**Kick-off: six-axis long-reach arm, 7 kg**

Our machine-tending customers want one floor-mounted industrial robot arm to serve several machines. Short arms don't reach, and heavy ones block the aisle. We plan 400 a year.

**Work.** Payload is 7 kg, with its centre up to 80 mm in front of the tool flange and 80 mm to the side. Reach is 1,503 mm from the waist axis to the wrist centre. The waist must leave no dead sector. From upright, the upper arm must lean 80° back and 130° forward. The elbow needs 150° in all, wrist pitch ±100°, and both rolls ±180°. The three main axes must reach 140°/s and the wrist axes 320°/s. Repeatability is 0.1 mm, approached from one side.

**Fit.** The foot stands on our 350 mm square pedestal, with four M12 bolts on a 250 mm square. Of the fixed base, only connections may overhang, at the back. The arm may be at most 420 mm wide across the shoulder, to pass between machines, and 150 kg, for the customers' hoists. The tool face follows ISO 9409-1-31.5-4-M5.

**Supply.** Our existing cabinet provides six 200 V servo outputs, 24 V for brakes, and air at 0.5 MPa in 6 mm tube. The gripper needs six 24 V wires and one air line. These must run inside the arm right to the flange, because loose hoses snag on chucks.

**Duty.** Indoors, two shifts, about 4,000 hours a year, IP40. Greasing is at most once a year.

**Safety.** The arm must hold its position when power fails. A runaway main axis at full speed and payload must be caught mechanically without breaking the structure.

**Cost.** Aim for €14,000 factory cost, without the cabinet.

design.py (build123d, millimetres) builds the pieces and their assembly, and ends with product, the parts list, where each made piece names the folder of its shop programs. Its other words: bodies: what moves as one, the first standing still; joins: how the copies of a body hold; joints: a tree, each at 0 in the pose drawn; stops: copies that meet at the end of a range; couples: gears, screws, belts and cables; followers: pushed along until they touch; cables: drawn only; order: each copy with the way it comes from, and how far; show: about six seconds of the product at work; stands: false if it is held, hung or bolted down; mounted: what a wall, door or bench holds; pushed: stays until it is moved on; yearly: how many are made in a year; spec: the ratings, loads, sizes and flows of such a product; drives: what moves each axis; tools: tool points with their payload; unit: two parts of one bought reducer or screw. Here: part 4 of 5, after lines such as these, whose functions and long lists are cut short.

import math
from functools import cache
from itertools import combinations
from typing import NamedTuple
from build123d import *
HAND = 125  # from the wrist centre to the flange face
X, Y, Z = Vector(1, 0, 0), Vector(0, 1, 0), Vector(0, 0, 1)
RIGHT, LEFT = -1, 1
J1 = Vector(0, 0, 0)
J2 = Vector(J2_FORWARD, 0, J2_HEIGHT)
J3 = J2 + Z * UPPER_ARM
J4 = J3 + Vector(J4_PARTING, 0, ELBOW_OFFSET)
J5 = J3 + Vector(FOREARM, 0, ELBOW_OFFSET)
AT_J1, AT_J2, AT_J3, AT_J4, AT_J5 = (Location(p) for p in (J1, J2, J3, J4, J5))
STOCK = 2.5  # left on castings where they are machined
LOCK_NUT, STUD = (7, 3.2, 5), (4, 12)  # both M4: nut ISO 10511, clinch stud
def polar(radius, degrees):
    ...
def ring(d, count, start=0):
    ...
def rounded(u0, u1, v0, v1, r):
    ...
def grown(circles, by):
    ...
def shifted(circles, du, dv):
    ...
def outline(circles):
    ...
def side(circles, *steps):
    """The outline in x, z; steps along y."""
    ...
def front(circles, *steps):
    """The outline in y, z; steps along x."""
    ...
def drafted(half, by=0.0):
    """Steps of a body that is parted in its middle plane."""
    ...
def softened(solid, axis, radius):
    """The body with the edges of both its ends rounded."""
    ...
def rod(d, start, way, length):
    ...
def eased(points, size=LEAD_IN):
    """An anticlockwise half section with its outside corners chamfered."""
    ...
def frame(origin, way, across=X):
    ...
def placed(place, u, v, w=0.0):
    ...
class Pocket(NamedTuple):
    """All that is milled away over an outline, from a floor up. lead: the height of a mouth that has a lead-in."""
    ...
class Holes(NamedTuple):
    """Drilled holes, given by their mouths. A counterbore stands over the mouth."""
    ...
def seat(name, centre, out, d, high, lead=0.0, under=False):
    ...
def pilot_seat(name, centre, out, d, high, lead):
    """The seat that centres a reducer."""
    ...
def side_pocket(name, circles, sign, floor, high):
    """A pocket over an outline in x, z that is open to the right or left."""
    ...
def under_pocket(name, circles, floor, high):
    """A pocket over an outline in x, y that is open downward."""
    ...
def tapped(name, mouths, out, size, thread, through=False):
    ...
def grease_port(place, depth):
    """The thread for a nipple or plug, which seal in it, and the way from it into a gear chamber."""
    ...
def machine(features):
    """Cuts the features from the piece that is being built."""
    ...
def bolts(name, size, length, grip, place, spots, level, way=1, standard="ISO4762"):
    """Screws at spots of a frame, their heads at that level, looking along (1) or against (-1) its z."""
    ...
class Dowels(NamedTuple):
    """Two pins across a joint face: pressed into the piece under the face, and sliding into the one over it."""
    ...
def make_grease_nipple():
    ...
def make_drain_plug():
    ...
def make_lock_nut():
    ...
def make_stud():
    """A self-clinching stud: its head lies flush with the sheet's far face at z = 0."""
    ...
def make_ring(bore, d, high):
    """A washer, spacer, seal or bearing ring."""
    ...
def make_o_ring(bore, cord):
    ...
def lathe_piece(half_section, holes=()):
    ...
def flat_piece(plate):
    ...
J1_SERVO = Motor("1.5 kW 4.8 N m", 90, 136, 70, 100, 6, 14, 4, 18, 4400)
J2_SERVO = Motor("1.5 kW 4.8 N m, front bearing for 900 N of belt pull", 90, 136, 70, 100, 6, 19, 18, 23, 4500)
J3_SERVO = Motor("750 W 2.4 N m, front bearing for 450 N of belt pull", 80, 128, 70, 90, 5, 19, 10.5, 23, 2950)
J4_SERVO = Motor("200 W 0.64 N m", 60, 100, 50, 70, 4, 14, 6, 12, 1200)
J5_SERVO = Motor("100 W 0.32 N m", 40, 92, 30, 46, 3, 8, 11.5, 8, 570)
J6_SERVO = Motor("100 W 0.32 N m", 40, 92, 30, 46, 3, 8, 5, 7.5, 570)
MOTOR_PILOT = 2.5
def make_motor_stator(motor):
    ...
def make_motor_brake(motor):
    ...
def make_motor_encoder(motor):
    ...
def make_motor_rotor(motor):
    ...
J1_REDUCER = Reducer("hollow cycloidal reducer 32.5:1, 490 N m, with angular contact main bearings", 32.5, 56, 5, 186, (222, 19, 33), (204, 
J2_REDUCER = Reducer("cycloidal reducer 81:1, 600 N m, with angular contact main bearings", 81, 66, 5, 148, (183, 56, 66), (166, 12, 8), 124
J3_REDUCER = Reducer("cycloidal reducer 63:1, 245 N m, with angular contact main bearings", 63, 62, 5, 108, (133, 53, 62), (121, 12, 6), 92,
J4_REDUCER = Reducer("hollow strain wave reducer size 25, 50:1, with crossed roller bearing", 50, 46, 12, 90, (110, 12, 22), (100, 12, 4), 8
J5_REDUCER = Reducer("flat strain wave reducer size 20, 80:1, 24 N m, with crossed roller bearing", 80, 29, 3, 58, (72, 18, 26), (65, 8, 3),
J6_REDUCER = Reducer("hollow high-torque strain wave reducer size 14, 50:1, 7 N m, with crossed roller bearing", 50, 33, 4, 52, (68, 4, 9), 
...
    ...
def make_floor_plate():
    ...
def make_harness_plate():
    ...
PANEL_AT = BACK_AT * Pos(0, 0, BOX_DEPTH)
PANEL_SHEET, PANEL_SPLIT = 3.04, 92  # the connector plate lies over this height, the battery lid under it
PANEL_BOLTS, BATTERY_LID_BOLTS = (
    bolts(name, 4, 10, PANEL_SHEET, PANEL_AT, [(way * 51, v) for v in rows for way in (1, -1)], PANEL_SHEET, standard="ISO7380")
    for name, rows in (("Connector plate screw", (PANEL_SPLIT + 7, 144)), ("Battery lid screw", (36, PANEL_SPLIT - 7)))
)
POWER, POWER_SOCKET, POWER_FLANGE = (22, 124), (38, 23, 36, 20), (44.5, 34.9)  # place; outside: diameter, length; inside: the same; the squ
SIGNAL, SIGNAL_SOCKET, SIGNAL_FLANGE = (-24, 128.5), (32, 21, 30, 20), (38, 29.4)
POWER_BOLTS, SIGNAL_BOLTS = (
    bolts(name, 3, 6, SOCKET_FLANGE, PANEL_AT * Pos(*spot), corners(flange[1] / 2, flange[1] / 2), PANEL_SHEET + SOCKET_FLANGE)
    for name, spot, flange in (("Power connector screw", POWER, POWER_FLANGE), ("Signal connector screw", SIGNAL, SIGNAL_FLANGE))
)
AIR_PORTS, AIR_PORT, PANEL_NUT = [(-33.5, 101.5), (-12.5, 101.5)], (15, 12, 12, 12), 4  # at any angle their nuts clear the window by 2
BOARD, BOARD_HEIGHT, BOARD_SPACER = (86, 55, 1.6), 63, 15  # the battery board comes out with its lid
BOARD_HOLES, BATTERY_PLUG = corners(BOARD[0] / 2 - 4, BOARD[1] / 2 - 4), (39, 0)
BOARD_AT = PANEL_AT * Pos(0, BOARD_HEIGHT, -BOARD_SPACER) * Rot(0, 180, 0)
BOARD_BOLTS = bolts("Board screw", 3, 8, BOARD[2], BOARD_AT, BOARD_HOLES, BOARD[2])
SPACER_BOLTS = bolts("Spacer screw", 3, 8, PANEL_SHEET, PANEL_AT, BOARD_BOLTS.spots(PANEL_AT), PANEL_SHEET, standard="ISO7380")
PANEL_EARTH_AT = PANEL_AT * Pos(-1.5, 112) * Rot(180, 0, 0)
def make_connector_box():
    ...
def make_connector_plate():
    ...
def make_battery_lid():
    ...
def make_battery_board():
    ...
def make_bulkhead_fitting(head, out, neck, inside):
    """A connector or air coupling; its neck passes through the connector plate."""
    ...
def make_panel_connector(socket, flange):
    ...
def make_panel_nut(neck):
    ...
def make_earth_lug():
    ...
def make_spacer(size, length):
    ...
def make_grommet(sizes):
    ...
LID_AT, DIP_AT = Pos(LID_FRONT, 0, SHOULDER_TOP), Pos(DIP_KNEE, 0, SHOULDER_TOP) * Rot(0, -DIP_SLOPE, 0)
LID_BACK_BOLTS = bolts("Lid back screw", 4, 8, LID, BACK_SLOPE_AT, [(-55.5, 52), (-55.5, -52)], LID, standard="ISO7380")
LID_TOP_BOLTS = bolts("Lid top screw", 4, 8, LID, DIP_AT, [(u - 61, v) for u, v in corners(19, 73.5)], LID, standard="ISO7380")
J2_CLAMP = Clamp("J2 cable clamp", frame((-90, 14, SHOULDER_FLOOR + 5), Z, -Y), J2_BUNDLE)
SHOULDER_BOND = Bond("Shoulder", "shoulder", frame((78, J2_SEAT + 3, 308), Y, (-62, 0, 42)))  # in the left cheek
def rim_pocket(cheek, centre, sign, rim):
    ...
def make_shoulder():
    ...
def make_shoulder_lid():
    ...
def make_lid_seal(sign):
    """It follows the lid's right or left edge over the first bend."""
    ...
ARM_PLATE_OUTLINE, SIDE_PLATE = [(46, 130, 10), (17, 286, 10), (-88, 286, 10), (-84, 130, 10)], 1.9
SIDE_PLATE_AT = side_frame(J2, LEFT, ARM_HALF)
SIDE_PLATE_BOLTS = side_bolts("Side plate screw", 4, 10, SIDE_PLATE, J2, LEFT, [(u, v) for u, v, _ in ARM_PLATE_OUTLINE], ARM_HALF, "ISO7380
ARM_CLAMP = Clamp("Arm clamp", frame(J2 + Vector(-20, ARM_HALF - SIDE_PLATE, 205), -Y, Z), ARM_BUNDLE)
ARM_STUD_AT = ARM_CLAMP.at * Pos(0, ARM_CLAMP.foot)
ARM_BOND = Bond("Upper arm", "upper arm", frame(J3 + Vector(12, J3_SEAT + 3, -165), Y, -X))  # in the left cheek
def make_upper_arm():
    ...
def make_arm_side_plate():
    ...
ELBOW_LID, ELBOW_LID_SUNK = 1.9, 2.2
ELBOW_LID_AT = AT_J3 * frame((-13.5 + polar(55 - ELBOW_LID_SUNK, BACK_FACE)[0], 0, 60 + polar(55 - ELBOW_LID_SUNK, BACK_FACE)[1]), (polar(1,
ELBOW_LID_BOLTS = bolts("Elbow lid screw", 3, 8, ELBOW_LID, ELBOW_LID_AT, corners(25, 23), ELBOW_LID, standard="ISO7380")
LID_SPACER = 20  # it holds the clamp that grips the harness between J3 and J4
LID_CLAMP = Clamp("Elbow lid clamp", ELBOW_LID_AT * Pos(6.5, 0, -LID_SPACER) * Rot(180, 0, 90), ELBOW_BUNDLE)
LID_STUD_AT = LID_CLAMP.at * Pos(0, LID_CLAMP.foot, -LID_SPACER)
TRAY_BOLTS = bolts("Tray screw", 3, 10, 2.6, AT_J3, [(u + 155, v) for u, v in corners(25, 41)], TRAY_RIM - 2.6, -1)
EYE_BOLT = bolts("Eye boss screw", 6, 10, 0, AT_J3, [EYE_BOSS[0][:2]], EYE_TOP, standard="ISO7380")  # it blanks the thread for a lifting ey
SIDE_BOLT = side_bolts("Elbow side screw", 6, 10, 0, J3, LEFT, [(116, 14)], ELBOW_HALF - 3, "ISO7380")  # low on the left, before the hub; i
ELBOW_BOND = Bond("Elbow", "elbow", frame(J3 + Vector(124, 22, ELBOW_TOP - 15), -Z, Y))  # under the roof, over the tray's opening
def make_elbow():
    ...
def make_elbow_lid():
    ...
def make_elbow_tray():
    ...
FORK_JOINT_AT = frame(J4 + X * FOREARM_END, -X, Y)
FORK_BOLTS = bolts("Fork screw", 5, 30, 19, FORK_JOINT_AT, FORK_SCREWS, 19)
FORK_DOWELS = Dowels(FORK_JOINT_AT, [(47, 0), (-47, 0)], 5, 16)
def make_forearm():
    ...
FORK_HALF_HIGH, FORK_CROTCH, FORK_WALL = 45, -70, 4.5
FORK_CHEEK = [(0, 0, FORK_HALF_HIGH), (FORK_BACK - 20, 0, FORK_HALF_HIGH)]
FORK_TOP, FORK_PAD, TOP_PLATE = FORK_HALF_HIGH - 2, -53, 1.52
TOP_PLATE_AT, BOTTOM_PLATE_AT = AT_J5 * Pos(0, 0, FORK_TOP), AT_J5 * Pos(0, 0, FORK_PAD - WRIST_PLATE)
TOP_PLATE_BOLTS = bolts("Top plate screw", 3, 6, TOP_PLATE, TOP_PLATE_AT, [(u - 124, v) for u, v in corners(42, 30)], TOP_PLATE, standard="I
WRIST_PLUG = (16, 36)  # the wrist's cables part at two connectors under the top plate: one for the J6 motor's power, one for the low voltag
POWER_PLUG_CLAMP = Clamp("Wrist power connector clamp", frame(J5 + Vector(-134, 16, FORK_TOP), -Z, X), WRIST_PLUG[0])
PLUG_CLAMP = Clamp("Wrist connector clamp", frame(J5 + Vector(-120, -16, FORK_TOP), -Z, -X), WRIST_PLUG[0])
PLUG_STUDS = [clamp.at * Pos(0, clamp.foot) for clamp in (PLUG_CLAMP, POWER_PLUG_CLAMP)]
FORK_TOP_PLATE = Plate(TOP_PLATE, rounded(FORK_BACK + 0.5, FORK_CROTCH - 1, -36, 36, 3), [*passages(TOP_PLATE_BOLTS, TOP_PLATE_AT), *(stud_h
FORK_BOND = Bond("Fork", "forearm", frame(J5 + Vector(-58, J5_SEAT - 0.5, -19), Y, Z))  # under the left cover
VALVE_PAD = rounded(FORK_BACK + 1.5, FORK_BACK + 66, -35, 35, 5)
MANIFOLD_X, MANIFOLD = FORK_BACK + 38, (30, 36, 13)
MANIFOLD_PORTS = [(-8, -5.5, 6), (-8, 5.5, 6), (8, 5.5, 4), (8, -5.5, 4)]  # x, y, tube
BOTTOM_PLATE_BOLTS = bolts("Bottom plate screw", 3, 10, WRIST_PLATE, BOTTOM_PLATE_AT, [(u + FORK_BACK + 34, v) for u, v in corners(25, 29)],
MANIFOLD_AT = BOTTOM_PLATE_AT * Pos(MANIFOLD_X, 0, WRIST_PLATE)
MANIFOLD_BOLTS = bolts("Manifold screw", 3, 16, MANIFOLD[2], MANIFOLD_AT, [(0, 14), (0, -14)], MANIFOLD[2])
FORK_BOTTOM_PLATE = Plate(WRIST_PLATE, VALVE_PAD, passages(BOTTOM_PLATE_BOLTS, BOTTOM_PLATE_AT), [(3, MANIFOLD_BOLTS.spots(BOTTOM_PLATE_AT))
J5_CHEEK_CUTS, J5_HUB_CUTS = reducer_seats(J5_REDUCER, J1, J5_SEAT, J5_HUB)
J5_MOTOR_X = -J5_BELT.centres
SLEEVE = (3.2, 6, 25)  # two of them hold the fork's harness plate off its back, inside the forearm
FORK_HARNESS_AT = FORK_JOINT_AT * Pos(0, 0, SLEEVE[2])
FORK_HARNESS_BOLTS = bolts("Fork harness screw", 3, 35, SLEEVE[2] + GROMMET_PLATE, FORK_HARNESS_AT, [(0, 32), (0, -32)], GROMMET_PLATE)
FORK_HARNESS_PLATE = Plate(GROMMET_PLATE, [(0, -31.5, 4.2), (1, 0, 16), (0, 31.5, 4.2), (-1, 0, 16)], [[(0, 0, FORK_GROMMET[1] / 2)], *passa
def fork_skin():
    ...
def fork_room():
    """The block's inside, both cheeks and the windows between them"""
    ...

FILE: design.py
FORK_CUTS = [
    Pocket("back face", Plane((FORK_BACK, 0, 0), x_dir=-Y, z_dir=-X), rounded(-60, 60, -50, 50, 10), STOCK + 3),
    *(rim_pocket(grown(FORK_CHEEK, FORK_RADIUS - FORK_HALF_HIGH), J1, sign, FORK_RIM) for sign in (RIGHT, LEFT)),
    J5_CHEEK_CUTS[0]._replace(circles=[(0, 0, J5_REDUCER.flange[0] / 2 + 0.6)]),
    J5_CHEEK_CUTS[1],
    side_pocket("motor plate seat", shifted(grown(J5_MOTOR_PLATE.circles, 2), J5_MOTOR_X, 0), RIGHT, J5_SEAT, STOCK + 1),
    *bearing_seat(WRIST_SUPPORT, J1, J5_HUB),
    *J5_STOP.cheek_cuts(AT_J5),
    seat("earth seat", FORK_BOND.at.position - J5, Y, 14, STOCK + 1),
    FORK_BOND.bolt.tapped(AT_J5, through=FORK_BOND.at.position.Y - FORK_GAP),
    Pocket("top plate seat", Plane.XY.offset(FORK_TOP), rounded(FORK_BACK - 14, FORK_CROTCH + 10, 0.2 - FORK_GAP, FORK_GAP - 0.2, 8.5), 3),
    under_pocket("valve pad", grown(VALVE_PAD, 5), FORK_PAD, 3),
    FORK_BOLTS.tapped(AT_J5),
    FORK_DOWELS.holes(AT_J5, pressed=True),
    *(screws.tapped(AT_J5, through=J5_SEAT - FORK_GAP) for screws in (J5_CASE_BOLTS, J5_RETAINER_BOLTS)),
    TOP_PLATE_BOLTS.tapped(AT_J5, through=5),
    *(screws.tapped(AT_J5) for screws in (J5_PLATE_BOLTS, BOTTOM_PLATE_BOLTS, FORK_HARNESS_BOLTS, RIGHT_FORK_BOLTS, LEFT_FORK_BOLTS)),
]


def make_fork():
    return cast_piece(fork_skin(), fork_room(), FORK_CUTS)


def make_fork_top_plate():
    return flat_piece(FORK_TOP_PLATE)


def make_fork_bottom_plate():
    return flat_piece(FORK_BOTTOM_PLATE)


def make_fork_harness_plate():
    return flat_piece(FORK_HARNESS_PLATE)


def make_wrist_connector():
    """Plug and socket, mated, with their coupling ring."""
    r, half = WRIST_PLUG[0] / 2, WRIST_PLUG[1] / 2
    return lathe_piece([(0, -half), (r - 2, -half), (r, 2 - half), (r, half - 9), (r - 1, half - 8.5), (r, half - 8), (r, half - 2), (r - 2, half), (0, half)])


def make_manifold():
    with BuildPart() as manifold:
        Box(*MANIFOLD, align=(Align.CENTER, Align.CENTER, Align.MIN))
        add([rod(d + 4, (x, y, MANIFOLD[2]), Z, 3) for x, y, d in MANIFOLD_PORTS])
        machine([MANIFOLD_BOLTS.passing(MANIFOLD_AT)])
    return manifold.part


# ---------------------------------------------------------------- wrist body, gear case and flange, built on the wrist centre

BARREL, WRIST_INSIDE = 43, 21.5
WRIST_FRONT = GEAR_CASE_BACK + STOCK
WRIST_HEAD, WRIST_HEAD_HALF = rounded(5, WRIST_FRONT, -32, 33.5, 2), 34
KEEL, KEEL_HALF, KEEL_EDGE = rounded(-36, WRIST_FRONT + 25, -50.5, 18, 17), 25.5, 15
GEAR_CASE_EARS, EAR_FACE = [(29.5, -26), (28, 27), (-28, 27), (-29.5, -26)], GEAR_CASE_BACK + 6  # the two lower ears stand outside the keel
GEAR_CASE_BOLTS = bolts("Gear case screw", 3, 14, EAR_FACE - GEAR_CASE_BACK, frame(J5, X, Y), GEAR_CASE_EARS, EAR_FACE)
GEAR_CASE_DOWELS = Dowels(frame(J5 + X * GEAR_CASE_BACK, X, Y), [(27.5, 10), (-27.5, 10)], 3, 12)
GEAR_CASE_FLANGE = [(29, -26, 5.5), (27, 27, 7.4), (-27, 27, 7.4), (-29, -26, 5.5)]
NOSE = [(way * u, way * v, 12) for way in (1, -1) for u, v in ((21.5, -8), (21.5, 8), (8, 21.5), (-8, 21.5))]
CHIN_ROOT, CHIN, CHIN_FRONT = rounded(-KEEL_HALF, KEEL_HALF, -50.5, -5, KEEL_EDGE), rounded(-23, 23, -47.5, -6.5, 14), 99
J6_MOTOR_ROOM = [(12.5, -37.5, 9), (12, 12, 9.5), (-12, 12, 9.5), (-12.5, -37.5, 9)]
RING_D, FLANGE_BOSS = 76, 54
HEAD_PAD, HEAD_PAD_HALF, HEAD_MARKS = rounded(20, GEAR_CASE_BACK - 2, 30, 34.3, 0.5), 15, [(39, -9), (39, 9)]  # on top of the head, with two drilled marks
WRIST_GROMMET = (WRIST_BUNDLE, WRIST_SUPPORT.way + 0.4, 8)  # in the cable way, under the bush: it keeps the twist of J5 off the plugs
J6_NIPPLE_AT, J6_DRAIN_AT = (frame(J5 + Vector(J6_MOTOR_FACE + 10, y, z), Y) for y, z in ((25, -28), (34, 0)))  # on the left side
WRIST_EARTH_AT = frame(J5 + Vector(J6_MOTOR_FACE, -13, 13), -X, -Z)
WRIST_EARTH_BOLT = bolts("Wrist earth screw", 4, 8, EARTH_GRIP, WRIST_EARTH_AT, [(0, 0)], EARTH_GRIP)


@cache
def wrist_skin():
    with BuildPart() as skin:
        add(softened(side(KEEL, *drafted(KEEL_HALF, -0.3)), Axis.Y, KEEL_EDGE))
        add(side(rounded(-100, WRIST_FRONT - 0.3, -100, 100, 10), *drafted(WRIST_HEAD_HALF)), mode=Mode.INTERSECT)
        add(side([(0, 0, BARREL)], *drafted(J5_HUB + 2, -0.4)))
        add([side(WRIST_HEAD, *drafted(WRIST_HEAD_HALF)), side(HEAD_PAD, *drafted(HEAD_PAD_HALF, 0.4))])
    return skin.part


@cache
def wrist_room():
    """The J6 motor's tunnel and the barrel's inside"""
    across = (-WRIST_INSIDE, 0), (WRIST_INSIDE, 0)
    with BuildPart() as room:
        add([softened(side(rounded(-31.5, WRIST_FRONT + 20, -46, 14, 11.5), *across), Axis.Y, KEEL_EDGE - 4), side(rounded(0, WRIST_FRONT + 6, 0, 29, 3), *across), side([(0, 0, BARREL - 5)], *across)])
        add([rod(WRIST_SUPPORT.way - 4, (0, 0, 0), Y, J5_HUB + 3), rod(J5_REDUCER.body - 2, -Y * (J5_WEB + 4), -Y, 8), rod(20, (0, 0, 0), -Y, J5_HUB)])
    return room.part


WRIST_CUTS = [
    *hub_faces(J5_HUB, BARREL),
    *floating_pilot(WRIST_SUPPORT, J5_HUB, J5_HUB - WRIST_INSIDE),
    *J5_HUB_CUTS,
    Pocket("gear case face", Plane.YZ.offset(GEAR_CASE_BACK), rounded(-40, 40, -56, 39, 10), STOCK + 2),
    *J5_STOP.hub_cuts(AT_J5),
    J5_OUTPUT_BOLTS.passing(AT_J5, from_behind=True)._replace(depth=J5_WEB - WRIST_INSIDE),
    J5_OUTPUT_BOLTS.passing(AT_J5, sunk=J5_HUB + J5_WEB - J5_OUTPUT_BOLTS.grip)._replace(name="driver way", depth=0),
    dowel_hole(J5_REDUCER, J5_AT, AT_J5),
    Holes("mark", [Vector(u, v, 35) for u, v in HEAD_MARKS], Z, 2.5, 2),
    J5_JOURNAL_BOLTS.tapped(AT_J5, through=J5_HUB - WRIST_INSIDE),
    GEAR_CASE_BOLTS.tapped(AT_J5),
    GEAR_CASE_DOWELS.holes(AT_J5, pressed=True),
]


def make_wrist():
    return cast_piece(wrist_skin(), wrist_room(), WRIST_CUTS)


@cache
def gear_case_skin():
    back = GEAR_CASE_BACK - 2
    with BuildPart() as skin:
        add(front(GEAR_CASE_FLANGE, (back, 0.1), (EAR_FACE + 1, -0.2)))
        add(front(NOSE, (EAR_FACE, 0.6), (GEAR_CASE_FRONT + 2, -0.2)))
        rows = [(back, CHIN_ROOT, 0), (J6_MOTOR_FACE + 2, CHIN_ROOT, -0.45), (CHIN_FRONT - 5, CHIN, 0), (CHIN_FRONT - 1.5, CHIN, -1.5), (CHIN_FRONT, CHIN, -5)]
        add(Solid.make_loft([Plane.YZ.offset(x) * outline(grown(circles, by)) for x, circles, by in rows], ruled=True))
    return skin.part

def gear_case_room():
    for_reducer = front([(0, 0, J6_REDUCER.body / 2 - 2)], (J6_OUTPUT - J6_REDUCER.length + 1, -1), (GEAR_CASE_FRONT + 2, 0))
    return Compound([for_reducer, front(J6_MOTOR_ROOM, (GEAR_CASE_BACK - 2, -1.6), (J6_MOTOR_FACE - 2, -2.2))])


GEAR_CASE_CUTS = [
    Pocket("back face", Plane((GEAR_CASE_BACK, 0, 0), x_dir=-Y, z_dir=-X), rounded(-40, 40, -56, 39, 10), 3),
    Pocket("motor seat", Plane((J6_MOTOR_FACE, 0, 0), x_dir=-Y, z_dir=-X), J6_MOTOR_ROOM, J6_MOTOR_FACE - GEAR_CASE_BACK + 1),
    seat("motor pilot H7", (J6_MOTOR_FACE + 17.5, 0, -J6_DROP), -X, J6_SERVO.pilot, 18.5, lead=17.5),
    seat("front face", X * GEAR_CASE_FRONT, X, RING_D, 3),
    pilot_seat("reducer bore", X * (J6_OUTPUT - J6_REDUCER.length - 1), X, J6_REDUCER.body, 26, lead=J6_REDUCER.length + 1 - J6_REDUCER.flange[2]),
    seat("gear chamber", X * (J6_MOTOR_FACE + 4), X, J6_GEAR.d + 2, 14),
    seat("seal seat H7", X * J6_SEAL_FLOOR, X, J6_SEAL[1], J6_SEAL[2] + 1),
    Holes("tube way", [X * J6_MOTOR_FACE], -X, J6_REDUCER.tube + 1, 4),
    *(grease_port(AT_J5.inverse() * at, at.position.Y - 12) for at in (J6_NIPPLE_AT, J6_DRAIN_AT)),
    WRIST_EARTH_BOLT.tapped(AT_J5),
    GEAR_CASE_BOLTS.passing(AT_J5, sunk=1),
    GEAR_CASE_DOWELS.holes(AT_J5, pressed=False),
    J6_MOTOR_BOLTS.tapped(AT_J5),
    J6_CASE_BOLTS.tapped(AT_J5),
]


def make_gear_case():
    return cast_piece(gear_case_skin(), gear_case_room(), GEAR_CASE_CUTS)


# The black ring clamps the J6 reducer; z runs from the reducer's output face toward the tool.
TOOL_AT = frame(J5 + X * J6_OUTPUT, X, Y)
RING_TOP, FLANGE_TOP, FLANGE_BODY = RING_FRONT - J6_OUTPUT, HAND - J6_OUTPUT, 50
RING_SKIRT, RING_BORE, RING_BACK, RING_SEAT = J6_REDUCER.flange[0] + 0.1, FLANGE_BODY + 0.6, 0.3 - J6_REDUCER.flange[2], -J6_REDUCER.flange[1]
RING = eased([(RING_SKIRT / 2, RING_BACK), (RING_D / 2, RING_BACK), (RING_D / 2, RING_TOP), (RING_BORE / 2, RING_TOP), (RING_BORE / 2, RING_SEAT), (RING_SKIRT / 2, RING_SEAT)])
RING_HOLES = [J6_CASE_BOLTS._replace(grip=8).passing(TOOL_AT, sunk=4)]
RING_ORIGIN = Holes("origin pin H7", [Vector(-RING_D / 2, 0, 3)], -X, 3, (RING_D - RING_BORE) / 2 + 1, reamed=True)  # a pin through the ring into the flange sets the origin
FLANGE_ORIGIN = RING_ORIGIN._replace(mouths=[Vector(-FLANGE_BODY / 2, 0, 3)], depth=4)
# Tool face after ISO 9409-1-31.5-4-M5: four M5 and a pin hole 5 H7 on a circle of 31.5, and a recess 20 H7.
TOOL_CIRCLE, TOOL_RECESS, RECESS_FLOOR = 31.5, 20, FLANGE_TOP - 4
# The hand socket is screwed in from behind, M14 x 1, up to its collar. Its body lies in the cup of the J6 tube, and its moulded tail runs through the whole tube and turns with it
HAND_PLUG, HAND_BORE, HAND_COLLAR, HAND_TAIL = 14, 12.5, (*J6_COLLAR, 3.5), (9.5, J6_MOTOR_FACE - J6_OUTPUT)  # collar: diameter, from, to; tail: diameter, end
FLANGE = eased([
    (J6_REDUCER.output / 2, -OUTPUT_PILOT), (FLANGE_BODY / 2, -OUTPUT_PILOT), (FLANGE_BODY / 2, RING_TOP + 0.5), (FLANGE_BOSS / 2, RING_TOP + 0.5), (FLANGE_BOSS / 2, FLANGE_TOP),
    (TOOL_RECESS / 2, FLANGE_TOP), (TOOL_RECESS / 2, RECESS_FLOOR), (HAND_BORE / 2, RECESS_FLOOR), (HAND_BORE / 2, HAND_COLLAR[2]),
    (HAND_COLLAR[0] / 2 + 0.1, HAND_COLLAR[2]), (HAND_COLLAR[0] / 2 + 0.1, 0), (J6_REDUCER.output / 2, 0),
])
FLANGE_HOLES = [
    J6_OUTPUT_BOLTS.passing(TOOL_AT, sunk=FLANGE_TOP - J6_OUTPUT_BOLTS.grip),
    dowel_hole(J6_REDUCER, J6_AT, TOOL_AT),
    tapped("tool thread", [(*spot, FLANGE_TOP) for spot in ring(TOOL_CIRCLE, 4, 45)], Z, 5, FLANGE_TOP, through=True),
    Holes("tool pin H7", [Vector(0, TOOL_CIRCLE / 2, FLANGE_TOP)], Z, 5, 6, reamed=True),
    Holes("connector thread", [Z * RECESS_FLOOR], Z, HAND_PLUG - 1, RECESS_FLOOR - HAND_COLLAR[2], HAND_PLUG, RECESS_FLOOR - HAND_COLLAR[2], fine=1),
]


def make_flange_ring():
    return lathe_piece(RING, [*RING_HOLES, RING_ORIGIN])


def make_tool_flange():
    return lathe_piece(FLANGE, [*FLANGE_HOLES, FLANGE_ORIGIN])


def make_hand_connector():
    r, top, back = HAND_PLUG / 2, RECESS_FLOOR, 0.2 - J6_CUP[1]
    (collar, low, high), (tail, end) = HAND_COLLAR, HAND_TAIL
    return lathe_piece([(0, end), (tail / 2, end), (tail / 2, back), (r, back), (r, low), (collar / 2, low), (collar / 2, high), (r, high), (r, top), (r - 1.5, top), (r - 1.5, top - 9), (0, top - 9)])


# ---------------------------------------------------------------- harness
# A run is a list of corners (body, point). Cables lie side by side along the two trunks, which cross each joint on its axis.


def on(body, *points):
    return [(body, Vector(p)) for p in points]


def beside(trunk, offset):
    """The run that keeps a trunk company; the offset is given at its start, and turns with it at each corner."""
    ways = [(b - a).normalized() for (_, a), (_, b) in zip(trunk, trunk[1:])]
    offset, run = Vector(offset), []
    for (body, point), before, after in zip(trunk, ways[:1] + ways, ways + ways[-1:]):
        mitre = (before + after).normalized()
        run.append((body, point + offset - before * (offset.dot(mitre) / before.dot(mitre))))
        offset -= mitre * (2 * offset.dot(mitre))
    return run


def eased_run(d, run):
    """The points and directions of a run, each corner rounded to a little over three diameters."""
    radius, ways = 3.3 * d, [(b - a).normalized() for (_, a), (_, b) in zip(run, run[1:])]
    through = [(*run[0], ways[0])]
    for (body, point), before, after in zip(run[1:], ways, ways[1:]):
        half, middle = math.radians(before.get_angle(after)) / 2, (before + after).normalized()
        if half < 0.03:
            through.append((body, point, middle))
        else:
            back, crown = max(radius * math.tan(half), 3), (after - before).normalized() * math.tan(half / 2)
            through += [(body, point - before * back, before), *[(body, point + crown * back, middle)] * (half > 0.4), (body, point + after * back, after)]
    return [*through, (*run[-1], ways[-1])]


def cable(d, run, finish="black rubber", then=()):
    through = eased_run(d, run) + list(then)
    return {"d": d, "finish": finish, "through": [[body, [round(v, 1) for v in point], [round(v, 3) for v in way]] for body, point, way in through]}


def through_clamp(clamp, *distances):
    return [clamp.centre + clamp.way * distance for distance in distances]


def plug(body, motor, at, which, lead):
    """The last two corners of a motor's power (0) or encoder (1) cable; at J2 the two are swapped."""
    x, y, z = motor.sockets[which]
    return on(body, placed(at, x + lead, y, z), placed(at, x, y, z))


def from_panel(spot, fitting, du=0, dv=0, lead=14):
    return on("base", *(placed(PANEL_AT, spot[0] + du, spot[1] + dv, -fitting[3] - more) for more in (0, lead)))


def from_lug(body, at, lead=11):
    """The first two corners of an earth lead."""
    return on(body, *(placed(at, 0, -15 - more, LUG_BARREL) for more in (0, lead)))


def laced(places, bore, without=()):
    """The lines of a bundle, pressed together from their former places until they lie in a bore. A place is y + z j."""
    places = {line: place for line, place in places.items() if not line.startswith(without)}
    for _ in range(500):
        for a, b in combinations(places, 2):
            apart = places[b] - places[a]
            push = apart / abs(apart) * max((LINES[a] + LINES[b]) / 2 - abs(apart), 0) / 2
            places[a], places[b] = places[a] - push, places[b] + push
        places = {line: place * min((bore - LINES[line]) / 2 / abs(place), 1) for line, place in places.items()}
    return places


LINES = {  # diameters
    "J1 power": 8, "J1 encoder": 5, "J2 power": 8, "J2 encoder": 5, "J3 power": 7, "J3 encoder": 5, "J4 power": 4.5, "J4 encoder": 4,
    "J5 power": 4, "J5 encoder": 4, "J6 power": 3, "J6 encoder": 3, "hand": 3.5, "earth": 3, "air 1": 6, "air 2": 6, "hand air": 4,
}
IN_BASE = laced({
    "J1 power": -5 - 6j, "J1 encoder": 8 - 5j, "J2 power": -8 + 2j, "J2 encoder": 3 - 9j, "J3 power": -2 + 8j, "J3 encoder": 4 + 9j, "J4 power": 8 + 5j, "J4 encoder": 10 + 1j,
    "J5 power": 3 + 4j, "J5 encoder": 6 + 1j, "J6 power": -1 + 3j, "J6 encoder": -3 + 1j, "hand": 1 + 1j, "earth": -7 + 7j, "air 1": -2 - 2j, "air 2": 4 - 3j,
}, BASE_BUNDLE)
IN_ARM = laced(IN_BASE, ARM_BUNDLE, ("J1", "J2"))
IN_ELBOW = laced(IN_ARM, ELBOW_BUNDLE, "J3")
IN_FORK = laced(IN_ELBOW, FORK_BUNDLE, "J4")
IN_WRIST = laced({"J6 power": 2 + 2j, "J6 encoder": -1 + 3j, "hand": -3 + 0j, "earth": -1 - 3j, "hand air": 2 - 1j}, WRIST_BUNDLE)

BASE_RUN = on("base", (BASE_BACK - 14, 0, HARNESS_HEIGHT), (BASE_BACK + 30, 0, HARNESS_HEIGHT))
J1_RUN = on("base", (-2, 0, HARNESS_HEIGHT)) + on("shoulder", (-2, 0, SHOULDER_FLOOR))
J2_RUN = on("shoulder", (-2, 0, 287), (-2, 62, 287), *through_clamp(SHOULDER_CLAMP, -104, 0), J2 + Y * SHOULDER_CLAMP.centre.Y)
ARM_RUN = on("upper arm", J2 + Y * 22, *through_clamp(ARM_CLAMP, -40, 35))
J3_RUN = on("upper arm", (86, 52, 760), (84, 50, 815), *through_clamp(ELBOW_CLAMP, -121, 0), J3 + Y * ELBOW_CLAMP.centre.Y) + on("elbow", J3 + Y * 15, *through_clamp(LID_CLAMP, -34, 24))
J4_RUN = on("elbow", J4 - X * 170, J4 - X * 110) + on("forearm", J4 + X * 150, J4 + X * 338)
STRETCHES = [(BASE_RUN + J1_RUN, IN_BASE), (J2_RUN + ARM_RUN, IN_ARM), (J3_RUN, IN_ELBOW), (J4_RUN, IN_FORK)]
TRUNK = [corner for run, _ in STRETCHES for corner in run]
CHEEK_WAY = 59  # y of the wrist's lines in the left fork cheek
WRIST_TRUNK = on("forearm", J5 + Vector(-45, CHEEK_WAY, 0), J5 + Y * CHEEK_WAY) + on("wrist", J5 + Y * (WRIST_INSIDE - 1))
# The hand's cable and air tube are one twin spiral lead, which lies over the J6 motor between the wrist grommet and the socket's tail.
# J6 winds it up or lets it out by a tenth, so that the lines bend a little and hardly twist.
COIL_AXIS, COIL_RADIUS, COIL_PITCH, COIL_TURNS, COIL_STEP = J5 + Vector(0, -3, 11.5), 13.8, 7.8, 5.75, 45
COILED = {"hand": (-10.3, -2.1), "hand air": (-6.5, 1.9)}  # x of the first turn; y at the tail
POWER_ENTRIES = {"J1": (-6, -8), "J2": (3, -8), "J3": (-7, 2), "J4": (1, 1), "J5": (7, 1), "J6": (0, 8)}  # on the back of the power connector


def led(line):
    """A line's corners along the trunk, for as long as it is in the bundle."""
    bundles = [bundle for run, bundle in STRETCHES for _ in run]
    return [beside(TRUNK, (0, bundle[line].real, bundle[line].imag))[k] for k, bundle in enumerate(bundles) if line in bundle]


def across_j5(line):
    return beside(WRIST_TRUNK, (0, IN_WRIST[line].real, IN_WRIST[line].imag))


def through_wrist_connector(line, clamp, dv=0):
    """The last corners of a line's run to its connector, and the first of its run from there."""
    back, out = (clamp.centre + Vector(way * WRIST_PLUG[1] / 2, 0, dv) for way in (-1, 1))
    bend, low = out.X + 14 + dv / 2, J5.Z + 22.5
    to_it = on("forearm", Vector(J5.X - 186, back.Y / 6, J5.Z + 4 + dv), back - X * 9, back)
    return to_it, on("forearm", out, (bend, out.Y, out.Z), (bend, out.Y + 20, low), (bend, CHEEK_WAY, low)) + across_j5(line)


def through_j2_clamp(line, across, back, up, beyond):
    """From the J1 tube, a wide loop that takes its share of the twist, then the clamp, and the corner behind it."""
    (_, start), centre = led(line)[-1], J2_CLAMP.centre + X * across
    return on("shoulder", (start.X, -16, up), (-20, -back, up), (centre.X, -back, centre.Z), centre, centre + Y * beyond)


def coiled(line, run, finish="black rubber"):
    """A hand line: its run to the wrist grommet, the coil, and the way out of it to the J6 axis."""
    (start, tail), last = COILED[line], round(360 * COIL_TURNS)
    rise = COIL_PITCH / (2 * math.pi * COIL_RADIUS)
    turns = [
        ("wrist", COIL_AXIS + Vector(start + COIL_PITCH * angle / 360, -s * COIL_RADIUS, -c * COIL_RADIUS), Vector(rise, -c, s).normalized())
        for angle in range(0, last + 1, COIL_STEP) for c, s in [polar(1, angle)]
    ]
    (_, first, heading), (_, end, leaving), (_, grommet) = turns[0], turns[-1], run[-1]
    into = on("wrist", grommet - Y * 5, first - heading * 5.5, first)
    out = on("wrist", end, end + leaving * 13, J5 + Vector(J6_MOTOR_FACE - 7 + tail / 3, tail, 0)) + on("flange", placed(TOOL_AT, tail, 0, HAND_TAIL[1]))
    return cable(LINES[line], run + into, finish, turns[1:-1] + eased_run(LINES[line], out))


def from_power(axis, lead=14):
    return from_panel(POWER, POWER_SOCKET, *POWER_ENTRIES[axis], lead)


def from_signal(du, dv, lead=14):
    return from_panel(SIGNAL, SIGNAL_SOCKET, du, dv, lead)


def motor_cables():
    j4_plugs = [on("elbow", *(placed(J4_MOTOR_AT, x - 3.5, y, z - back) for back in (30, 6))) for x, y, z in J4_SERVO.sockets]
    j6_leads = [through_wrist_connector("J6 power", POWER_PLUG_CLAMP), through_wrist_connector("J6 encoder", PLUG_CLAMP, 3)]
    j6_sockets = [placed(J6_MOTOR_AT, *socket) for socket in J6_SERVO.sockets]
    j6_ways = [on("wrist", J5 + Vector(1.4, 11, 2.8), J5 + Vector(-18, 12, 12)), on("wrist", J5 + Vector(-1.4, 10.5, 2.4))]  # behind the coil
    j6_plugs = [way + on("wrist", socket + Z * up, socket) for way, socket, up in zip(j6_ways, j6_sockets, (16, 11))]
    runs = [
        ("J1 power", from_power("J1") + led("J1 power")[:2] + plug("base", J1_SERVO, J1_MOTOR_AT, 0, 60)),
        ("J1 encoder", from_signal(-5, -6) + led("J1 encoder")[:2] + plug("base", J1_SERVO, J1_MOTOR_AT, 1, 60)),
        ("J2 power", from_power("J2") + led("J2 power") + through_j2_clamp("J2 power", -2.2, 68, 296, 40) + plug("shoulder", J2_SERVO, J2_MOTOR_AT, 1, 32)),
        ("J2 encoder", from_signal(1, -6) + led("J2 encoder") + through_j2_clamp("J2 encoder", 3.7, 60, 305, 28) + plug("shoulder", J2_SERVO, J2_MOTOR_AT, 0, 19)),
        ("J3 power", from_power("J3") + led("J3 power") + plug("upper arm", J3_SERVO, J3_MOTOR_AT, 0, 35)),
        ("J3 encoder", from_signal(-6, 1) + led("J3 encoder") + plug("upper arm", J3_SERVO, J3_MOTOR_AT, 1, 35)),
        ("J4 power", from_power("J4") + led("J4 power") + j4_plugs[0]),
        ("J4 encoder", from_signal(0, 0) + led("J4 encoder") + j4_plugs[1]),
        ("J5 power", from_power("J5") + led("J5 power") + plug("forearm", J5_SERVO, J5_MOTOR_AT, 0, 32)),
        ("J5 encoder", from_signal(6, 0) + led("J5 encoder") + plug("forearm", J5_SERVO, J5_MOTOR_AT, 1, 32)),
        ("J6 power", from_power("J6") + led("J6 power") + j6_leads[0][0]),
        ("J6 encoder", from_signal(-3, 6) + led("J6 encoder") + j6_leads[1][0]),
        ("J6 power", j6_leads[0][1] + j6_plugs[0]),
        ("J6 encoder", j6_leads[1][1] + j6_plugs[1]),
    ]
    return [cable(LINES[line], run, "orange rubber" if "power" in line else "black rubber") for line, run in runs]


def hand_lines():
    ports = [on("forearm", *(placed(MANIFOLD_AT, x, y, MANIFOLD[2] + 3 + up) for up in (32, 0))) for x, y, _ in MANIFOLD_PORTS]
    supply = [from_panel(spot, AIR_PORT, lead=20) for spot in AIR_PORTS]
    to_connector, from_connector = through_wrist_connector("hand", PLUG_CLAMP, -3)
    return [
        cable(LINES["hand"], from_signal(3, 6) + led("hand") + to_connector),
        coiled("hand", from_connector),
        *(cable(LINES[line], start + led(line) + port, "blue plastic") for line, start, port in zip(("air 1", "air 2"), supply, ports)),
        coiled("hand air", ports[2][::-1] + on("forearm", J5 + Vector(-140, CHEEK_WAY - 4, 0)) + across_j5("hand air"), "blue plastic"),
        cable(3, from_signal(-9, -3, 32) + on("base", *(placed(BOARD_AT, *BATTERY_PLUG, BOARD[2] + up) for up in (35, 0)))),
    ]


BONDS = [SHOULDER_BOND, ARM_BOND, ELBOW_BOND, FORK_BOND]
EARTH_POINTS = [PANEL_EARTH_AT, WRIST_EARTH_AT, *(bond.at for bond in BONDS)]
EARTH_LUGS = [at * Pos(0, 0, TOOTHED_WASHER[2]) for at in EARTH_POINTS] + [bond.lugs[1] for bond in BONDS]
EARTH_WASHERS = EARTH_POINTS + [EARTH_BAR_AT * Pos(*spot, EARTH_BAR[2]) for spot in EARTH_BAR_SCREWS]


def to_earth_bar(way):
    return on("base", *(placed(EARTH_BAR_AT, EARTH_WAYS[way], v, EARTH_WAY_LEVEL) for v in (-22, 0)))


def earth_leads():
    """To the bar from the power connector and the connector plate; from the bar up the arm, bond by bond; and the motor cables' earth cores."""
    (panel, wrist), trunk = EARTH_LUGS[:2], led("earth")
    (shoulder_in, shoulder_out), (arm_in, arm_out), (elbow_in, elbow_out), (fork_in, fork_out) = (bond.lugs for bond in BONDS)
    runs = [
        from_panel(POWER, POWER_SOCKET, 7, 8) + to_earth_bar(8),
        from_lug("base", panel) + to_earth_bar(1),
        to_earth_bar(0)[::-1] + on("base", (BASE_BACK - 36, 18, 140), trunk[0][1] - X * 22) + trunk[:6] + on("shoulder", (16, 101, 290)) + from_lug("shoulder", shoulder_in)[::-1],
        from_lug("shoulder", shoulder_out) + on("shoulder", trunk[7][1] - SHOULDER_CLAMP.way * 40) + trunk[7:14] + on("upper arm", (96, 106, 800)) + from_lug("upper arm", arm_in, 26)[::-1],
        from_lug("upper arm", arm_out) + on("upper arm", trunk[15][1] - ELBOW_CLAMP.way * 30) + trunk[15:20] + from_lug("elbow", elbow_in)[::-1],
        from_lug("elbow", elbow_out) + trunk[21:] + on("forearm", J5 + Vector(-160, 14, -14), J5 + Vector(-150, 49, -19)) + from_lug("forearm", fork_in)[::-1],
        from_lug("forearm", fork_out, 6) + on("forearm", J5 + Vector(-20, CHEEK_WAY - 2, -9)) + across_j5("earth")[1:] + on("wrist", J5 + Vector(-0.5, 9, -3.3), J5 + Vector(38, 18, -4.5)) + from_lug("wrist", wrist, 15)[::-1],
    ]
    cores = [cable(math.ceil(LINES[f"{axis} power"] / 2) / 2 + 0.5, from_power(axis, 10) + to_earth_bar(way), "green rubber") for axis, way in zip(POWER_ENTRIES, (2, 6, 3, 5, 7, 4))]
    return [cable(LINES["earth"], run, "green rubber") for run in runs] + cores


# ---------------------------------------------------------------- assembly

if __name__ == "__main__":
    assembly = Compound(children=[
        AT_J1 * make_base(),  # Base
        FLOOR_PLATE_AT * make_floor_plate(),  # Floor plate
        *FLOOR_PLATE_BOLTS.copies(),  # Floor plate screw
        BACK_AT * make_harness_plate(),  # Harness plate
        *HARNESS_PLATE_BOLTS.copies(),  # Harness plate screw
        BACK_AT * Pos(0, HARNESS_HEIGHT) * make_grommet(BASE_GROMMET),  # Base grommet
        *[at * make_ring(*TOOTHED_WASHER) for at in EARTH_WASHERS],  # Toothed lock washer
        *[at * make_earth_lug() for at in EARTH_LUGS],  # Earth lug
        PANEL_EARTH_AT * Pos(0, 0, -PANEL_SHEET) * make_stud(),  # Earth stud
        PANEL_EARTH_AT * Pos(0, 0, EARTH_GRIP) * make_lock_nut(),  # Earth nut
        EARTH_BAR_AT * make_earth_bar(),  # Earth bar
        *EARTH_BOLTS.copies(),  # Earth screw
        BACK_AT * make_connector_box(),  # Connector box
        *BOX_BOLTS.copies(),  # Box screw
        PANEL_AT * make_connector_plate(),  # Connector plate
        *PANEL_BOLTS.copies(),  # Connector plate screw
        PANEL_AT * Pos(*POWER) * make_panel_connector(POWER_SOCKET, POWER_FLANGE),  # Power connector
        PANEL_AT * Pos(*SIGNAL) * make_panel_connector(SIGNAL_SOCKET, SIGNAL_FLANGE),  # Signal connector
        *POWER_BOLTS.copies(),  # Power connector screw
        *SIGNAL_BOLTS.copies(),  # Signal connector screw
        *[PANEL_AT * Pos(*spot) * make_bulkhead_fitting(*AIR_PORT) for spot in AIR_PORTS],  # Air coupling
        *[PANEL_AT * Pos(*spot) * make_panel_nut(AIR_PORT[2]) for spot in AIR_PORTS],  # Air coupling nut
        PANEL_AT * make_battery_lid(),  # Battery lid
        *BATTERY_LID_BOLTS.copies(),  # Battery lid screw
        *[PANEL_AT * Pos(*spot) * make_spacer(BOARD_BOLTS.size, BOARD_SPACER) for spot in BOARD_BOLTS.spots(PANEL_AT)],  # Spacer
        *SPACER_BOLTS.copies(),  # Spacer screw
        BOARD_AT * make_battery_board(),  # Battery board
        *BOARD_BOLTS.copies(),  # Board screw

        J1_MOTOR_AT * make_motor_stator(J1_SERVO),  # J1 motor stator
        J1_MOTOR_AT * J1_PINION_TURN * make_motor_rotor(J1_SERVO),  # J1 motor rotor
        J1_MOTOR_AT * make_motor_brake(J1_SERVO),  # J1 motor brake
        J1_MOTOR_AT * make_motor_encoder(J1_SERVO),  # J1 motor encoder
        *J1_MOTOR_BOLTS.copies(),  # J1 motor screw
        J1_MOTOR_AT * Pos(0, 0, (MOTOR_PILOT + J1_MOTOR_PILOT) / 2) * make_o_ring(*J1_MOTOR_SEAL),  # J1 motor O-ring
        J1_MOTOR_AT * J1_PINION_TURN * Pos(0, 0, J1_SERVO.stand) * make_j1_pinion(),  # J1 pinion
        J1_GEAR_AT * make_j1_centre_gear(),  # J1 centre gear
        *J1_GEAR_BOLTS.copies(),  # J1 gear screw
        J1_AT * make_reducer_case(J1_REDUCER),  # J1 reducer case
        J1_AT * make_reducer_output(J1_REDUCER),  # J1 reducer output
        J1_AT * make_reducer_input(J1_REDUCER),  # J1 reducer input
        reducer_seal(J1_REDUCER, J1_AT),  # J1 O-ring
        reducer_dowel(J1_REDUCER, J1_AT),  # J1 dowel
        *J1_CASE_BOLTS.copies(),  # J1 case screw
        *J1_OUTPUT_BOLTS.copies(),  # J1 output screw
        J1_AT * make_j1_cable_tube(),  # J1 cable tube
        Pos(0, 0, J1_SEAL_FLOOR) * lip_seal(J1_SEAL),  # J1 oil seal
        *[at * make_grease_nipple() for at in (J1_NIPPLE_AT, J6_NIPPLE_AT)],  # Grease nipple
        *[at * make_drain_plug() for at in (J1_DRAIN_AT, J6_DRAIN_AT)],  # Drain plug
        DOG_AT * make_j1_stop_dog(),  # J1 stop dog
        *[at * make_j1_buffer() for at in J1_BUFFERS],  # J1 buffer
        *[buffer_screw(at) for at in J1_BUFFERS],  # J1 buffer screw

        AT_J1 * make_shoulder(),  # Shoulder
        LID_AT * make_shoulder_lid(),  # Shoulder lid
        *LID_BACK_BOLTS.copies(),  # Lid back screw
        *LID_TOP_BOLTS.copies(),  # Lid top screw
        LID_AT * make_lid_seal(RIGHT),  # Lid seal
        LID_AT * make_lid_seal(LEFT),  # Left lid seal

        *[place * make_shoulder_bracket() for place in (RIGHT_BRACKET_AT, LEFT_BRACKET_AT)],  # Shoulder bracket
        *RIGHT_BRACKET_BOLTS.copies(),  # Right bracket screw
        *LEFT_BRACKET_BOLTS.copies(),  # Left bracket screw
        SHOULDER_CLAMP.at * make_clamp(SHOULDER_CLAMP.bore),  # Shoulder clamp
        *SHOULDER_CLAMP.screw.copies(),  # Shoulder clamp screw
        J2_CLAMP.at * make_clamp(J2_CLAMP.bore),  # J2 cable clamp
        *J2_CLAMP.screw.copies(),  # J2 cable clamp screw
        *SHOULDER_BOND.bolt.copies(),  # Shoulder earth screw
        cover_at(J2, RIGHT, SHOULDER_RIM) * make_right_shoulder_cover(),  # Right shoulder cover
        *RIGHT_SHOULDER_BOLTS.copies(),  # Right shoulder cover screw
        cover_at(J2, LEFT, SHOULDER_RIM) * make_left_shoulder_cover(),  # Left shoulder cover
        *LEFT_SHOULDER_BOLTS.copies(),  # Left shoulder cover screw

        J2_MOTOR_AT * make_motor_stator(J2_SERVO),  # J2 motor stator
        J2_MOTOR_AT * make_motor_rotor(J2_SERVO),  # J2 motor rotor
        J2_MOTOR_AT * make_motor_brake(J2_SERVO),  # J2 motor brake
        J2_MOTOR_AT * make_motor_encoder(J2_SERVO),  # J2 motor encoder
        *J2_MOTOR_BOLTS.copies(),  # J2 motor screw
        J2_PLATE_AT * make_j2_motor_plate(),  # J2 motor plate
        *J2_PLATE_BOLTS.copies(),  # J2 plate screw
        J2_HANGER_AT * make_j2_motor_hanger(),  # J2 motor hanger
        *slot_washers(J2_HANGER_BOLTS),  # J2 hanger washer
        *J2_HANGER_BOLTS.copies(),  # J2 hanger screw
        *J2_CAM_BOLT.copies(),  # J2 cam screw
        J2_AT * make_reducer_case(J2_REDUCER),  # J2 reducer case
        J2_AT * make_reducer_output(J2_REDUCER),  # J2 reducer output
        J2_AT * make_reducer_input(J2_REDUCER),  # J2 reducer input
        reducer_seal(J2_REDUCER, J2_AT),  # J2 O-ring
        reducer_dowel(J2_REDUCER, J2_AT),  # J2 dowel
        *J2_CASE_BOLTS.copies(),  # J2 case screw
        *J2_OUTPUT_BOLTS.copies(),  # J2 output screw
        belt_on(J2_BELT, J2_PULLEY_AT, J2_MOTOR_AT),  # J2 belt
        end_washer(J2_SERVO.shaft, J2_MOTOR_AT, J2_MOTOR_END),  # J2 motor pulley washer
        *J2_MOTOR_END_BOLT.copies(),  # J2 motor pulley screw
        end_washer(J2_REDUCER.shaft, J2_AT, J2_INPUT_END),  # J2 input pulley washer
        *J2_INPUT_END_BOLT.copies(),  # J2 input pulley screw
        bearing_rings(ARM_SUPPORT, J2_SUPPORT_AT)[0],  # J2 bearing inner ring
        bearing_rings(ARM_SUPPORT, J2_SUPPORT_AT)[1],  # J2 bearing outer ring
        *J2_JOURNAL_BOLTS.copies(),  # J2 journal screw
        *J2_HOUSING_BOLTS.copies(),  # J2 housing screw
        *J2_STOP.bolt.copies(),  # J2 stop screw

        *[at * Pos(0, 0, motor.stand) * make_arm_motor_pulley() for at, motor in ((J2_MOTOR_AT, J2_SERVO), (J3_MOTOR_AT, J3_SERVO))],  # Arm motor pulley
        *[at * make_arm_input_pulley() for at in (J2_PULLEY_AT, J3_PULLEY_AT)],  # Arm input pulley
        *[at * make_tension_cam() for at in (J2_CAM_AT, J3_CAM_AT)],  # Tension cam
        *[stop.place * TEE_AT * make_arm_stop() for stop in (J2_STOP, J3_STOP)],  # Arm stop
        *[at * make_elbow_buffer() for at in J3_STOP.buffers],  # Elbow buffer
        *[at * make_arm_buffer() for at in J2_STOP.buffers],  # Arm buffer
        *[buffer_screw(at) for at in J2_STOP.buffers + J3_STOP.buffers],  # Arm buffer screw
        *[at * make_arm_journal() for at in (J2_SUPPORT_AT, J3_SUPPORT_AT)],  # Arm journal
        *[at * make_arm_bush() for at in (J2_SUPPORT_AT, J3_SUPPORT_AT)],  # Arm cable bush
        *[at * make_arm_housing() for at in (J2_SUPPORT_AT, J3_SUPPORT_AT)],  # Arm bearing housing

        AT_J2 * make_upper_arm(),  # Upper arm
        SIDE_PLATE_AT * make_arm_side_plate(),  # Arm side plate
        *SIDE_PLATE_BOLTS.copies(),  # Side plate screw
        ARM_CLAMP.at * make_clamp(ARM_CLAMP.bore),  # Arm clamp
        ARM_STUD_AT * Pos(0, 0, -SIDE_PLATE) * make_stud(),  # Arm clamp stud
        ARM_STUD_AT * Pos(0, 0, 2 * ARM_CLAMP.band) * make_lock_nut(),  # Arm clamp nut
        ELBOW_BRACKET_AT * make_elbow_bracket(),  # Elbow bracket
        *ELBOW_BRACKET_BOLTS.copies(),  # Elbow bracket screw
        ELBOW_CLAMP.at * make_clamp(ELBOW_CLAMP.bore),  # Elbow clamp
        *ELBOW_CLAMP.screw.copies(),  # Elbow clamp screw
        *ARM_BOND.bolt.copies(),  # Upper arm earth screw
        cover_at(J3, RIGHT, ELBOW_RIM) * make_right_elbow_cover(),  # Right elbow cover
        *RIGHT_ELBOW_BOLTS.copies(),  # Right elbow cover screw
        cover_at(J3, LEFT, ELBOW_RIM) * make_left_elbow_cover(),  # Left elbow cover
        *LEFT_ELBOW_BOLTS.copies(),  # Left elbow cover screw

        J3_MOTOR_AT * make_motor_stator(J3_SERVO),  # J3 motor stator
        J3_MOTOR_AT * make_motor_rotor(J3_SERVO),  # J3 motor rotor
        J3_MOTOR_AT * make_motor_brake(J3_SERVO),  # J3 motor brake
        J3_MOTOR_AT * make_motor_encoder(J3_SERVO),  # J3 motor encoder
        *J3_MOTOR_BOLTS.copies(),  # J3 motor screw
        J3_PLATE_AT * make_j3_motor_plate(),  # J3 motor plate
        *slot_washers(J3_PLATE_BOLTS),  # J3 plate washer
        *J3_PLATE_BOLTS.copies(),  # J3 plate screw
        *J3_CAM_BOLT.copies(),  # J3 cam screw
        J3_AT * make_reducer_case(J3_REDUCER),  # J3 reducer case
        J3_AT * make_reducer_output(J3_REDUCER),  # J3 reducer output
        J3_AT * make_reducer_input(J3_REDUCER),  # J3 reducer input
        reducer_seal(J3_REDUCER, J3_AT),  # J3 O-ring
        reducer_dowel(J3_REDUCER, J3_AT),  # J3 dowel
        *J3_CASE_BOLTS.copies(),  # J3 case screw
        *J3_OUTPUT_BOLTS.copies(),  # J3 output screw
        belt_on(J3_BELT, J3_PULLEY_AT, J3_MOTOR_AT),  # J3 belt
        end_washer(J3_SERVO.shaft, J3_MOTOR_AT, J3_MOTOR_END),  # J3 motor pulley washer
        *J3_MOTOR_END_BOLT.copies(),  # J3 motor pulley screw
        end_washer(J3_REDUCER.shaft, J3_AT, J3_INPUT_END),  # J3 input pulley washer
        *J3_INPUT_END_BOLT.copies(),  # J3 input pulley screw
        bearing_rings(ARM_SUPPORT, J3_SUPPORT_AT)[0],  # J3 bearing inner ring
        bearing_rings(ARM_SUPPORT, J3_SUPPORT_AT)[1],  # J3 bearing outer ring
        *J3_JOURNAL_BOLTS.copies(),  # J3 journal screw
        *J3_HOUSING_BOLTS.copies(),  # J3 housing screw
        *J3_STOP.bolt.copies(),  # J3 stop screw

        AT_J3 * make_elbow(),  # Elbow block
        ELBOW_LID_AT * make_elbow_lid(),  # Elbow lid
        *ELBOW_LID_BOLTS.copies(),  # Elbow lid screw
        LID_STUD_AT * Pos(0, 0, -ELBOW_LID) * make_stud(),  # Elbow lid stud
        LID_STUD_AT * Pos(0, 0, LID_SPACER) * make_spacer(STUD[0], LID_SPACER),  # Elbow lid spacer
        LID_CLAMP.at * make_clamp(LID_CLAMP.bore),  # Elbow lid clamp
        *LID_CLAMP.screw.copies(),  # Elbow lid clamp screw
        *EYE_BOLT.copies(),  # Eye boss screw
        *SIDE_BOLT.copies(),  # Elbow side screw
        *ELBOW_BOND.bolt.copies(),  # Elbow earth screw
        AT_J3 * make_elbow_tray(),  # Elbow tray
        *TRAY_BOLTS.copies(),  # Tray screw

        J4_MOTOR_AT * make_motor_stator(J4_SERVO),  # J4 motor stator
        J4_MOTOR_AT * make_motor_rotor(J4_SERVO),  # J4 motor rotor
        J4_MOTOR_AT * make_motor_brake(J4_SERVO),  # J4 motor brake
        J4_MOTOR_AT * make_motor_encoder(J4_SERVO),  # J4 motor encoder
        *J4_MOTOR_BOLTS.copies(),  # J4 motor screw
        J4_PLATE_AT * make_j4_motor_plate(),  # J4 motor plate
        *slot_washers(J4_PLATE_BOLTS),  # J4 plate washer
        *J4_PLATE_BOLTS.copies(),  # J4 plate screw
        J4_MOTOR_AT * Pos(0, 0, J4_SERVO.stand) * make_j4_motor_pulley(),  # J4 motor pulley
        end_washer(J4_SERVO.shaft, J4_MOTOR_AT, J4_MOTOR_END),  # J4 motor pulley washer
        *J4_MOTOR_END_BOLT.copies(),  # J4 motor pulley screw
        belt_on(J4_BELT, J4_PULLEY_AT, J4_MOTOR_AT),  # J4 belt
        J4_PULLEY_AT * make_j4_input_pulley(),  # J4 input pulley
        *J4_PULLEY_BOLTS.copies(),  # J4 pulley screw
        J4_AT * make_reducer_case(J4_REDUCER),  # J4 reducer case
        J4_AT * make_reducer_output(J4_REDUCER),  # J4 reducer output
        J4_AT * make_reducer_input(J4_REDUCER),  # J4 reducer input
        reducer_seal(J4_REDUCER, J4_AT),  # J4 O-ring
        reducer_dowel(J4_REDUCER, J4_AT),  # J4 dowel
        *J4_CASE_BOLTS.copies(),  # J4 case screw
        *J4_OUTPUT_BOLTS.copies(),  # J4 output screw
        J4_AT * make_j4_cable_tube(),  # J4 cable tube

        AT_J4 * make_forearm(),  # Forearm
        AT_J5 * make_fork(),  # Wrist fork
        *FORK_BOLTS.copies(),  # Fork screw
        *FORK_DOWELS.copies(),  # Fork dowel
        *[FORK_JOINT_AT * Pos(u, v) * make_ring(*SLEEVE) for u, v in FORK_HARNESS_BOLTS.spots(FORK_JOINT_AT)],  # Sleeve
        FORK_HARNESS_AT * make_fork_harness_plate(),  # Fork harness plate
        *FORK_HARNESS_BOLTS.copies(),  # Fork harness screw
        FORK_HARNESS_AT * make_grommet(FORK_GROMMET),  # Fork grommet
        TOP_PLATE_AT * make_fork_top_plate(),  # Fork top plate
        *TOP_PLATE_BOLTS.copies(),  # Top plate screw
        frame(PLUG_CLAMP.centre, X, Y) * make_wrist_connector(),  # Wrist connector
        PLUG_CLAMP.at * make_clamp(PLUG_CLAMP.bore),  # Wrist connector clamp
        frame(POWER_PLUG_CLAMP.centre, X, Y) * make_wrist_connector(),  # Wrist power connector
        POWER_PLUG_CLAMP.at * make_clamp(POWER_PLUG_CLAMP.bore),  # Wrist power connector clamp
        *[at * Pos(0, 0, -TOP_PLATE) * make_stud() for at in PLUG_STUDS],  # Wrist connector stud
        *[at * Pos(0, 0, 2 * PLUG_CLAMP.band) * make_lock_nut() for at in PLUG_STUDS],  # Wrist connector nut
        *FORK_BOND.bolt.copies(),  # Fork earth screw
        BOTTOM_PLATE_AT * make_fork_bottom_plate(),  # Fork bottom plate
        *BOTTOM_PLATE_BOLTS.copies(),  # Bottom plate screw
        MANIFOLD_AT * make_manifold(),  # Air manifold
        *MANIFOLD_BOLTS.copies(),  # Manifold screw
        cover_at(J5, RIGHT, FORK_RIM) * make_right_fork_cover(),  # Right fork cover
        *RIGHT_FORK_BOLTS.copies(),  # Right fork cover screw
        cover_at(J5, LEFT, FORK_RIM) * make_left_fork_cover(),  # Left fork cover
        *LEFT_FORK_BOLTS.copies(),  # Left fork cover screw

        J5_MOTOR_AT * make_motor_stator(J5_SERVO),  # J5 motor stator
        J5_MOTOR_AT * make_motor_rotor(J5_SERVO),  # J5 motor rotor
        J5_MOTOR_AT * make_motor_brake(J5_SERVO),  # J5 motor brake
        J5_MOTOR_AT * make_motor_encoder(J5_SERVO),  # J5 motor encoder
        *J5_MOTOR_BOLTS.copies(),  # J5 motor screw
        J5_PLATE_AT * make_j5_motor_plate(),  # J5 motor plate
        *slot_washers(J5_PLATE_BOLTS),  # J5 plate washer
        *J5_PLATE_BOLTS.copies(),  # J5 plate screw
        J5_MOTOR_AT * Pos(0, 0, J5_SERVO.stand) * make_j5_motor_pulley(),  # J5 motor pulley
        end_washer(J5_SERVO.shaft, J5_MOTOR_AT, J5_MOTOR_END),  # J5 motor pulley washer
        *J5_MOTOR_END_BOLT.copies(),  # J5 motor pulley screw
        belt_on(J5_BELT, J5_PULLEY_AT, J5_MOTOR_AT),  # J5 belt
        J5_PULLEY_AT * make_j5_input_pulley(),  # J5 input pulley
        end_washer(J5_REDUCER.shaft, J5_AT, J5_INPUT_END),  # J5 input pulley washer
        *J5_INPUT_END_BOLT.copies(),  # J5 input pulley screw
        J5_AT * make_reducer_case(J5_REDUCER),  # J5 reducer case
        J5_AT * make_reducer_output(J5_REDUCER),  # J5 reducer output
        J5_AT * make_reducer_input(J5_REDUCER),  # J5 reducer input
        reducer_dowel(J5_REDUCER, J5_AT),  # J5 dowel
        *J5_CASE_BOLTS.copies(),  # J5 case screw
        *J5_OUTPUT_BOLTS.copies(),  # J5 output screw
        bearing_rings(WRIST_SUPPORT, J5_SUPPORT_AT)[0],  # J5 bearing inner ring
        bearing_rings(WRIST_SUPPORT, J5_SUPPORT_AT)[1],  # J5 bearing outer ring
        J5_SUPPORT_AT * make_wrist_journal(),  # Wrist journal
        *J5_JOURNAL_BOLTS.copies(),  # J5 journal screw
        J5_SUPPORT_AT * make_wrist_bush(),  # Wrist cable bush
        J5_SUPPORT_AT * Pos(0, 0, WRIST_SUPPORT.level) * make_wrist_retainer(),  # Wrist bearing retainer
        *J5_RETAINER_BOLTS.copies(),  # J5 retainer screw
        *J5_STOP.bolt.copies(),  # J5 stop screw

        AT_J5 * make_wrist(),  # Wrist body
        *J5_STOP.buffers(),  # Wrist buffer
        frame(J5 + Y * WRIST_INSIDE, Y) * make_ring(*WRIST_GROMMET),  # Wrist grommet
        AT_J5 * make_gear_case(),  # Gear case
        *GEAR_CASE_BOLTS.copies(),  # Gear case screw
        *GEAR_CASE_DOWELS.copies(),  # Gear case dowel
        *WRIST_EARTH_BOLT.copies(),  # Wrist earth screw
        frame(J5 + X * J6_SEAL_FLOOR, X, Y) * lip_seal(J6_SEAL),  # J6 oil seal
        J6_MOTOR_AT * make_motor_stator(J6_SERVO),  # J6 motor stator
        J6_MOTOR_AT * make_motor_rotor(J6_SERVO),  # J6 motor rotor
        J6_MOTOR_AT * make_motor_brake(J6_SERVO),  # J6 motor brake
        J6_MOTOR_AT * make_motor_encoder(J6_SERVO),  # J6 motor encoder
        *J6_MOTOR_BOLTS.copies(),  # J6 motor screw
        J6_MOTOR_AT * Pos(0, 0, J6_SERVO.stand) * make_j6_pinion(),  # J6 pinion
        end_washer(J6_SERVO.shaft, J6_MOTOR_AT, J6_MOTOR_END),  # J6 pinion washer
        *J6_MOTOR_END_BOLT.copies(),  # J6 pinion screw
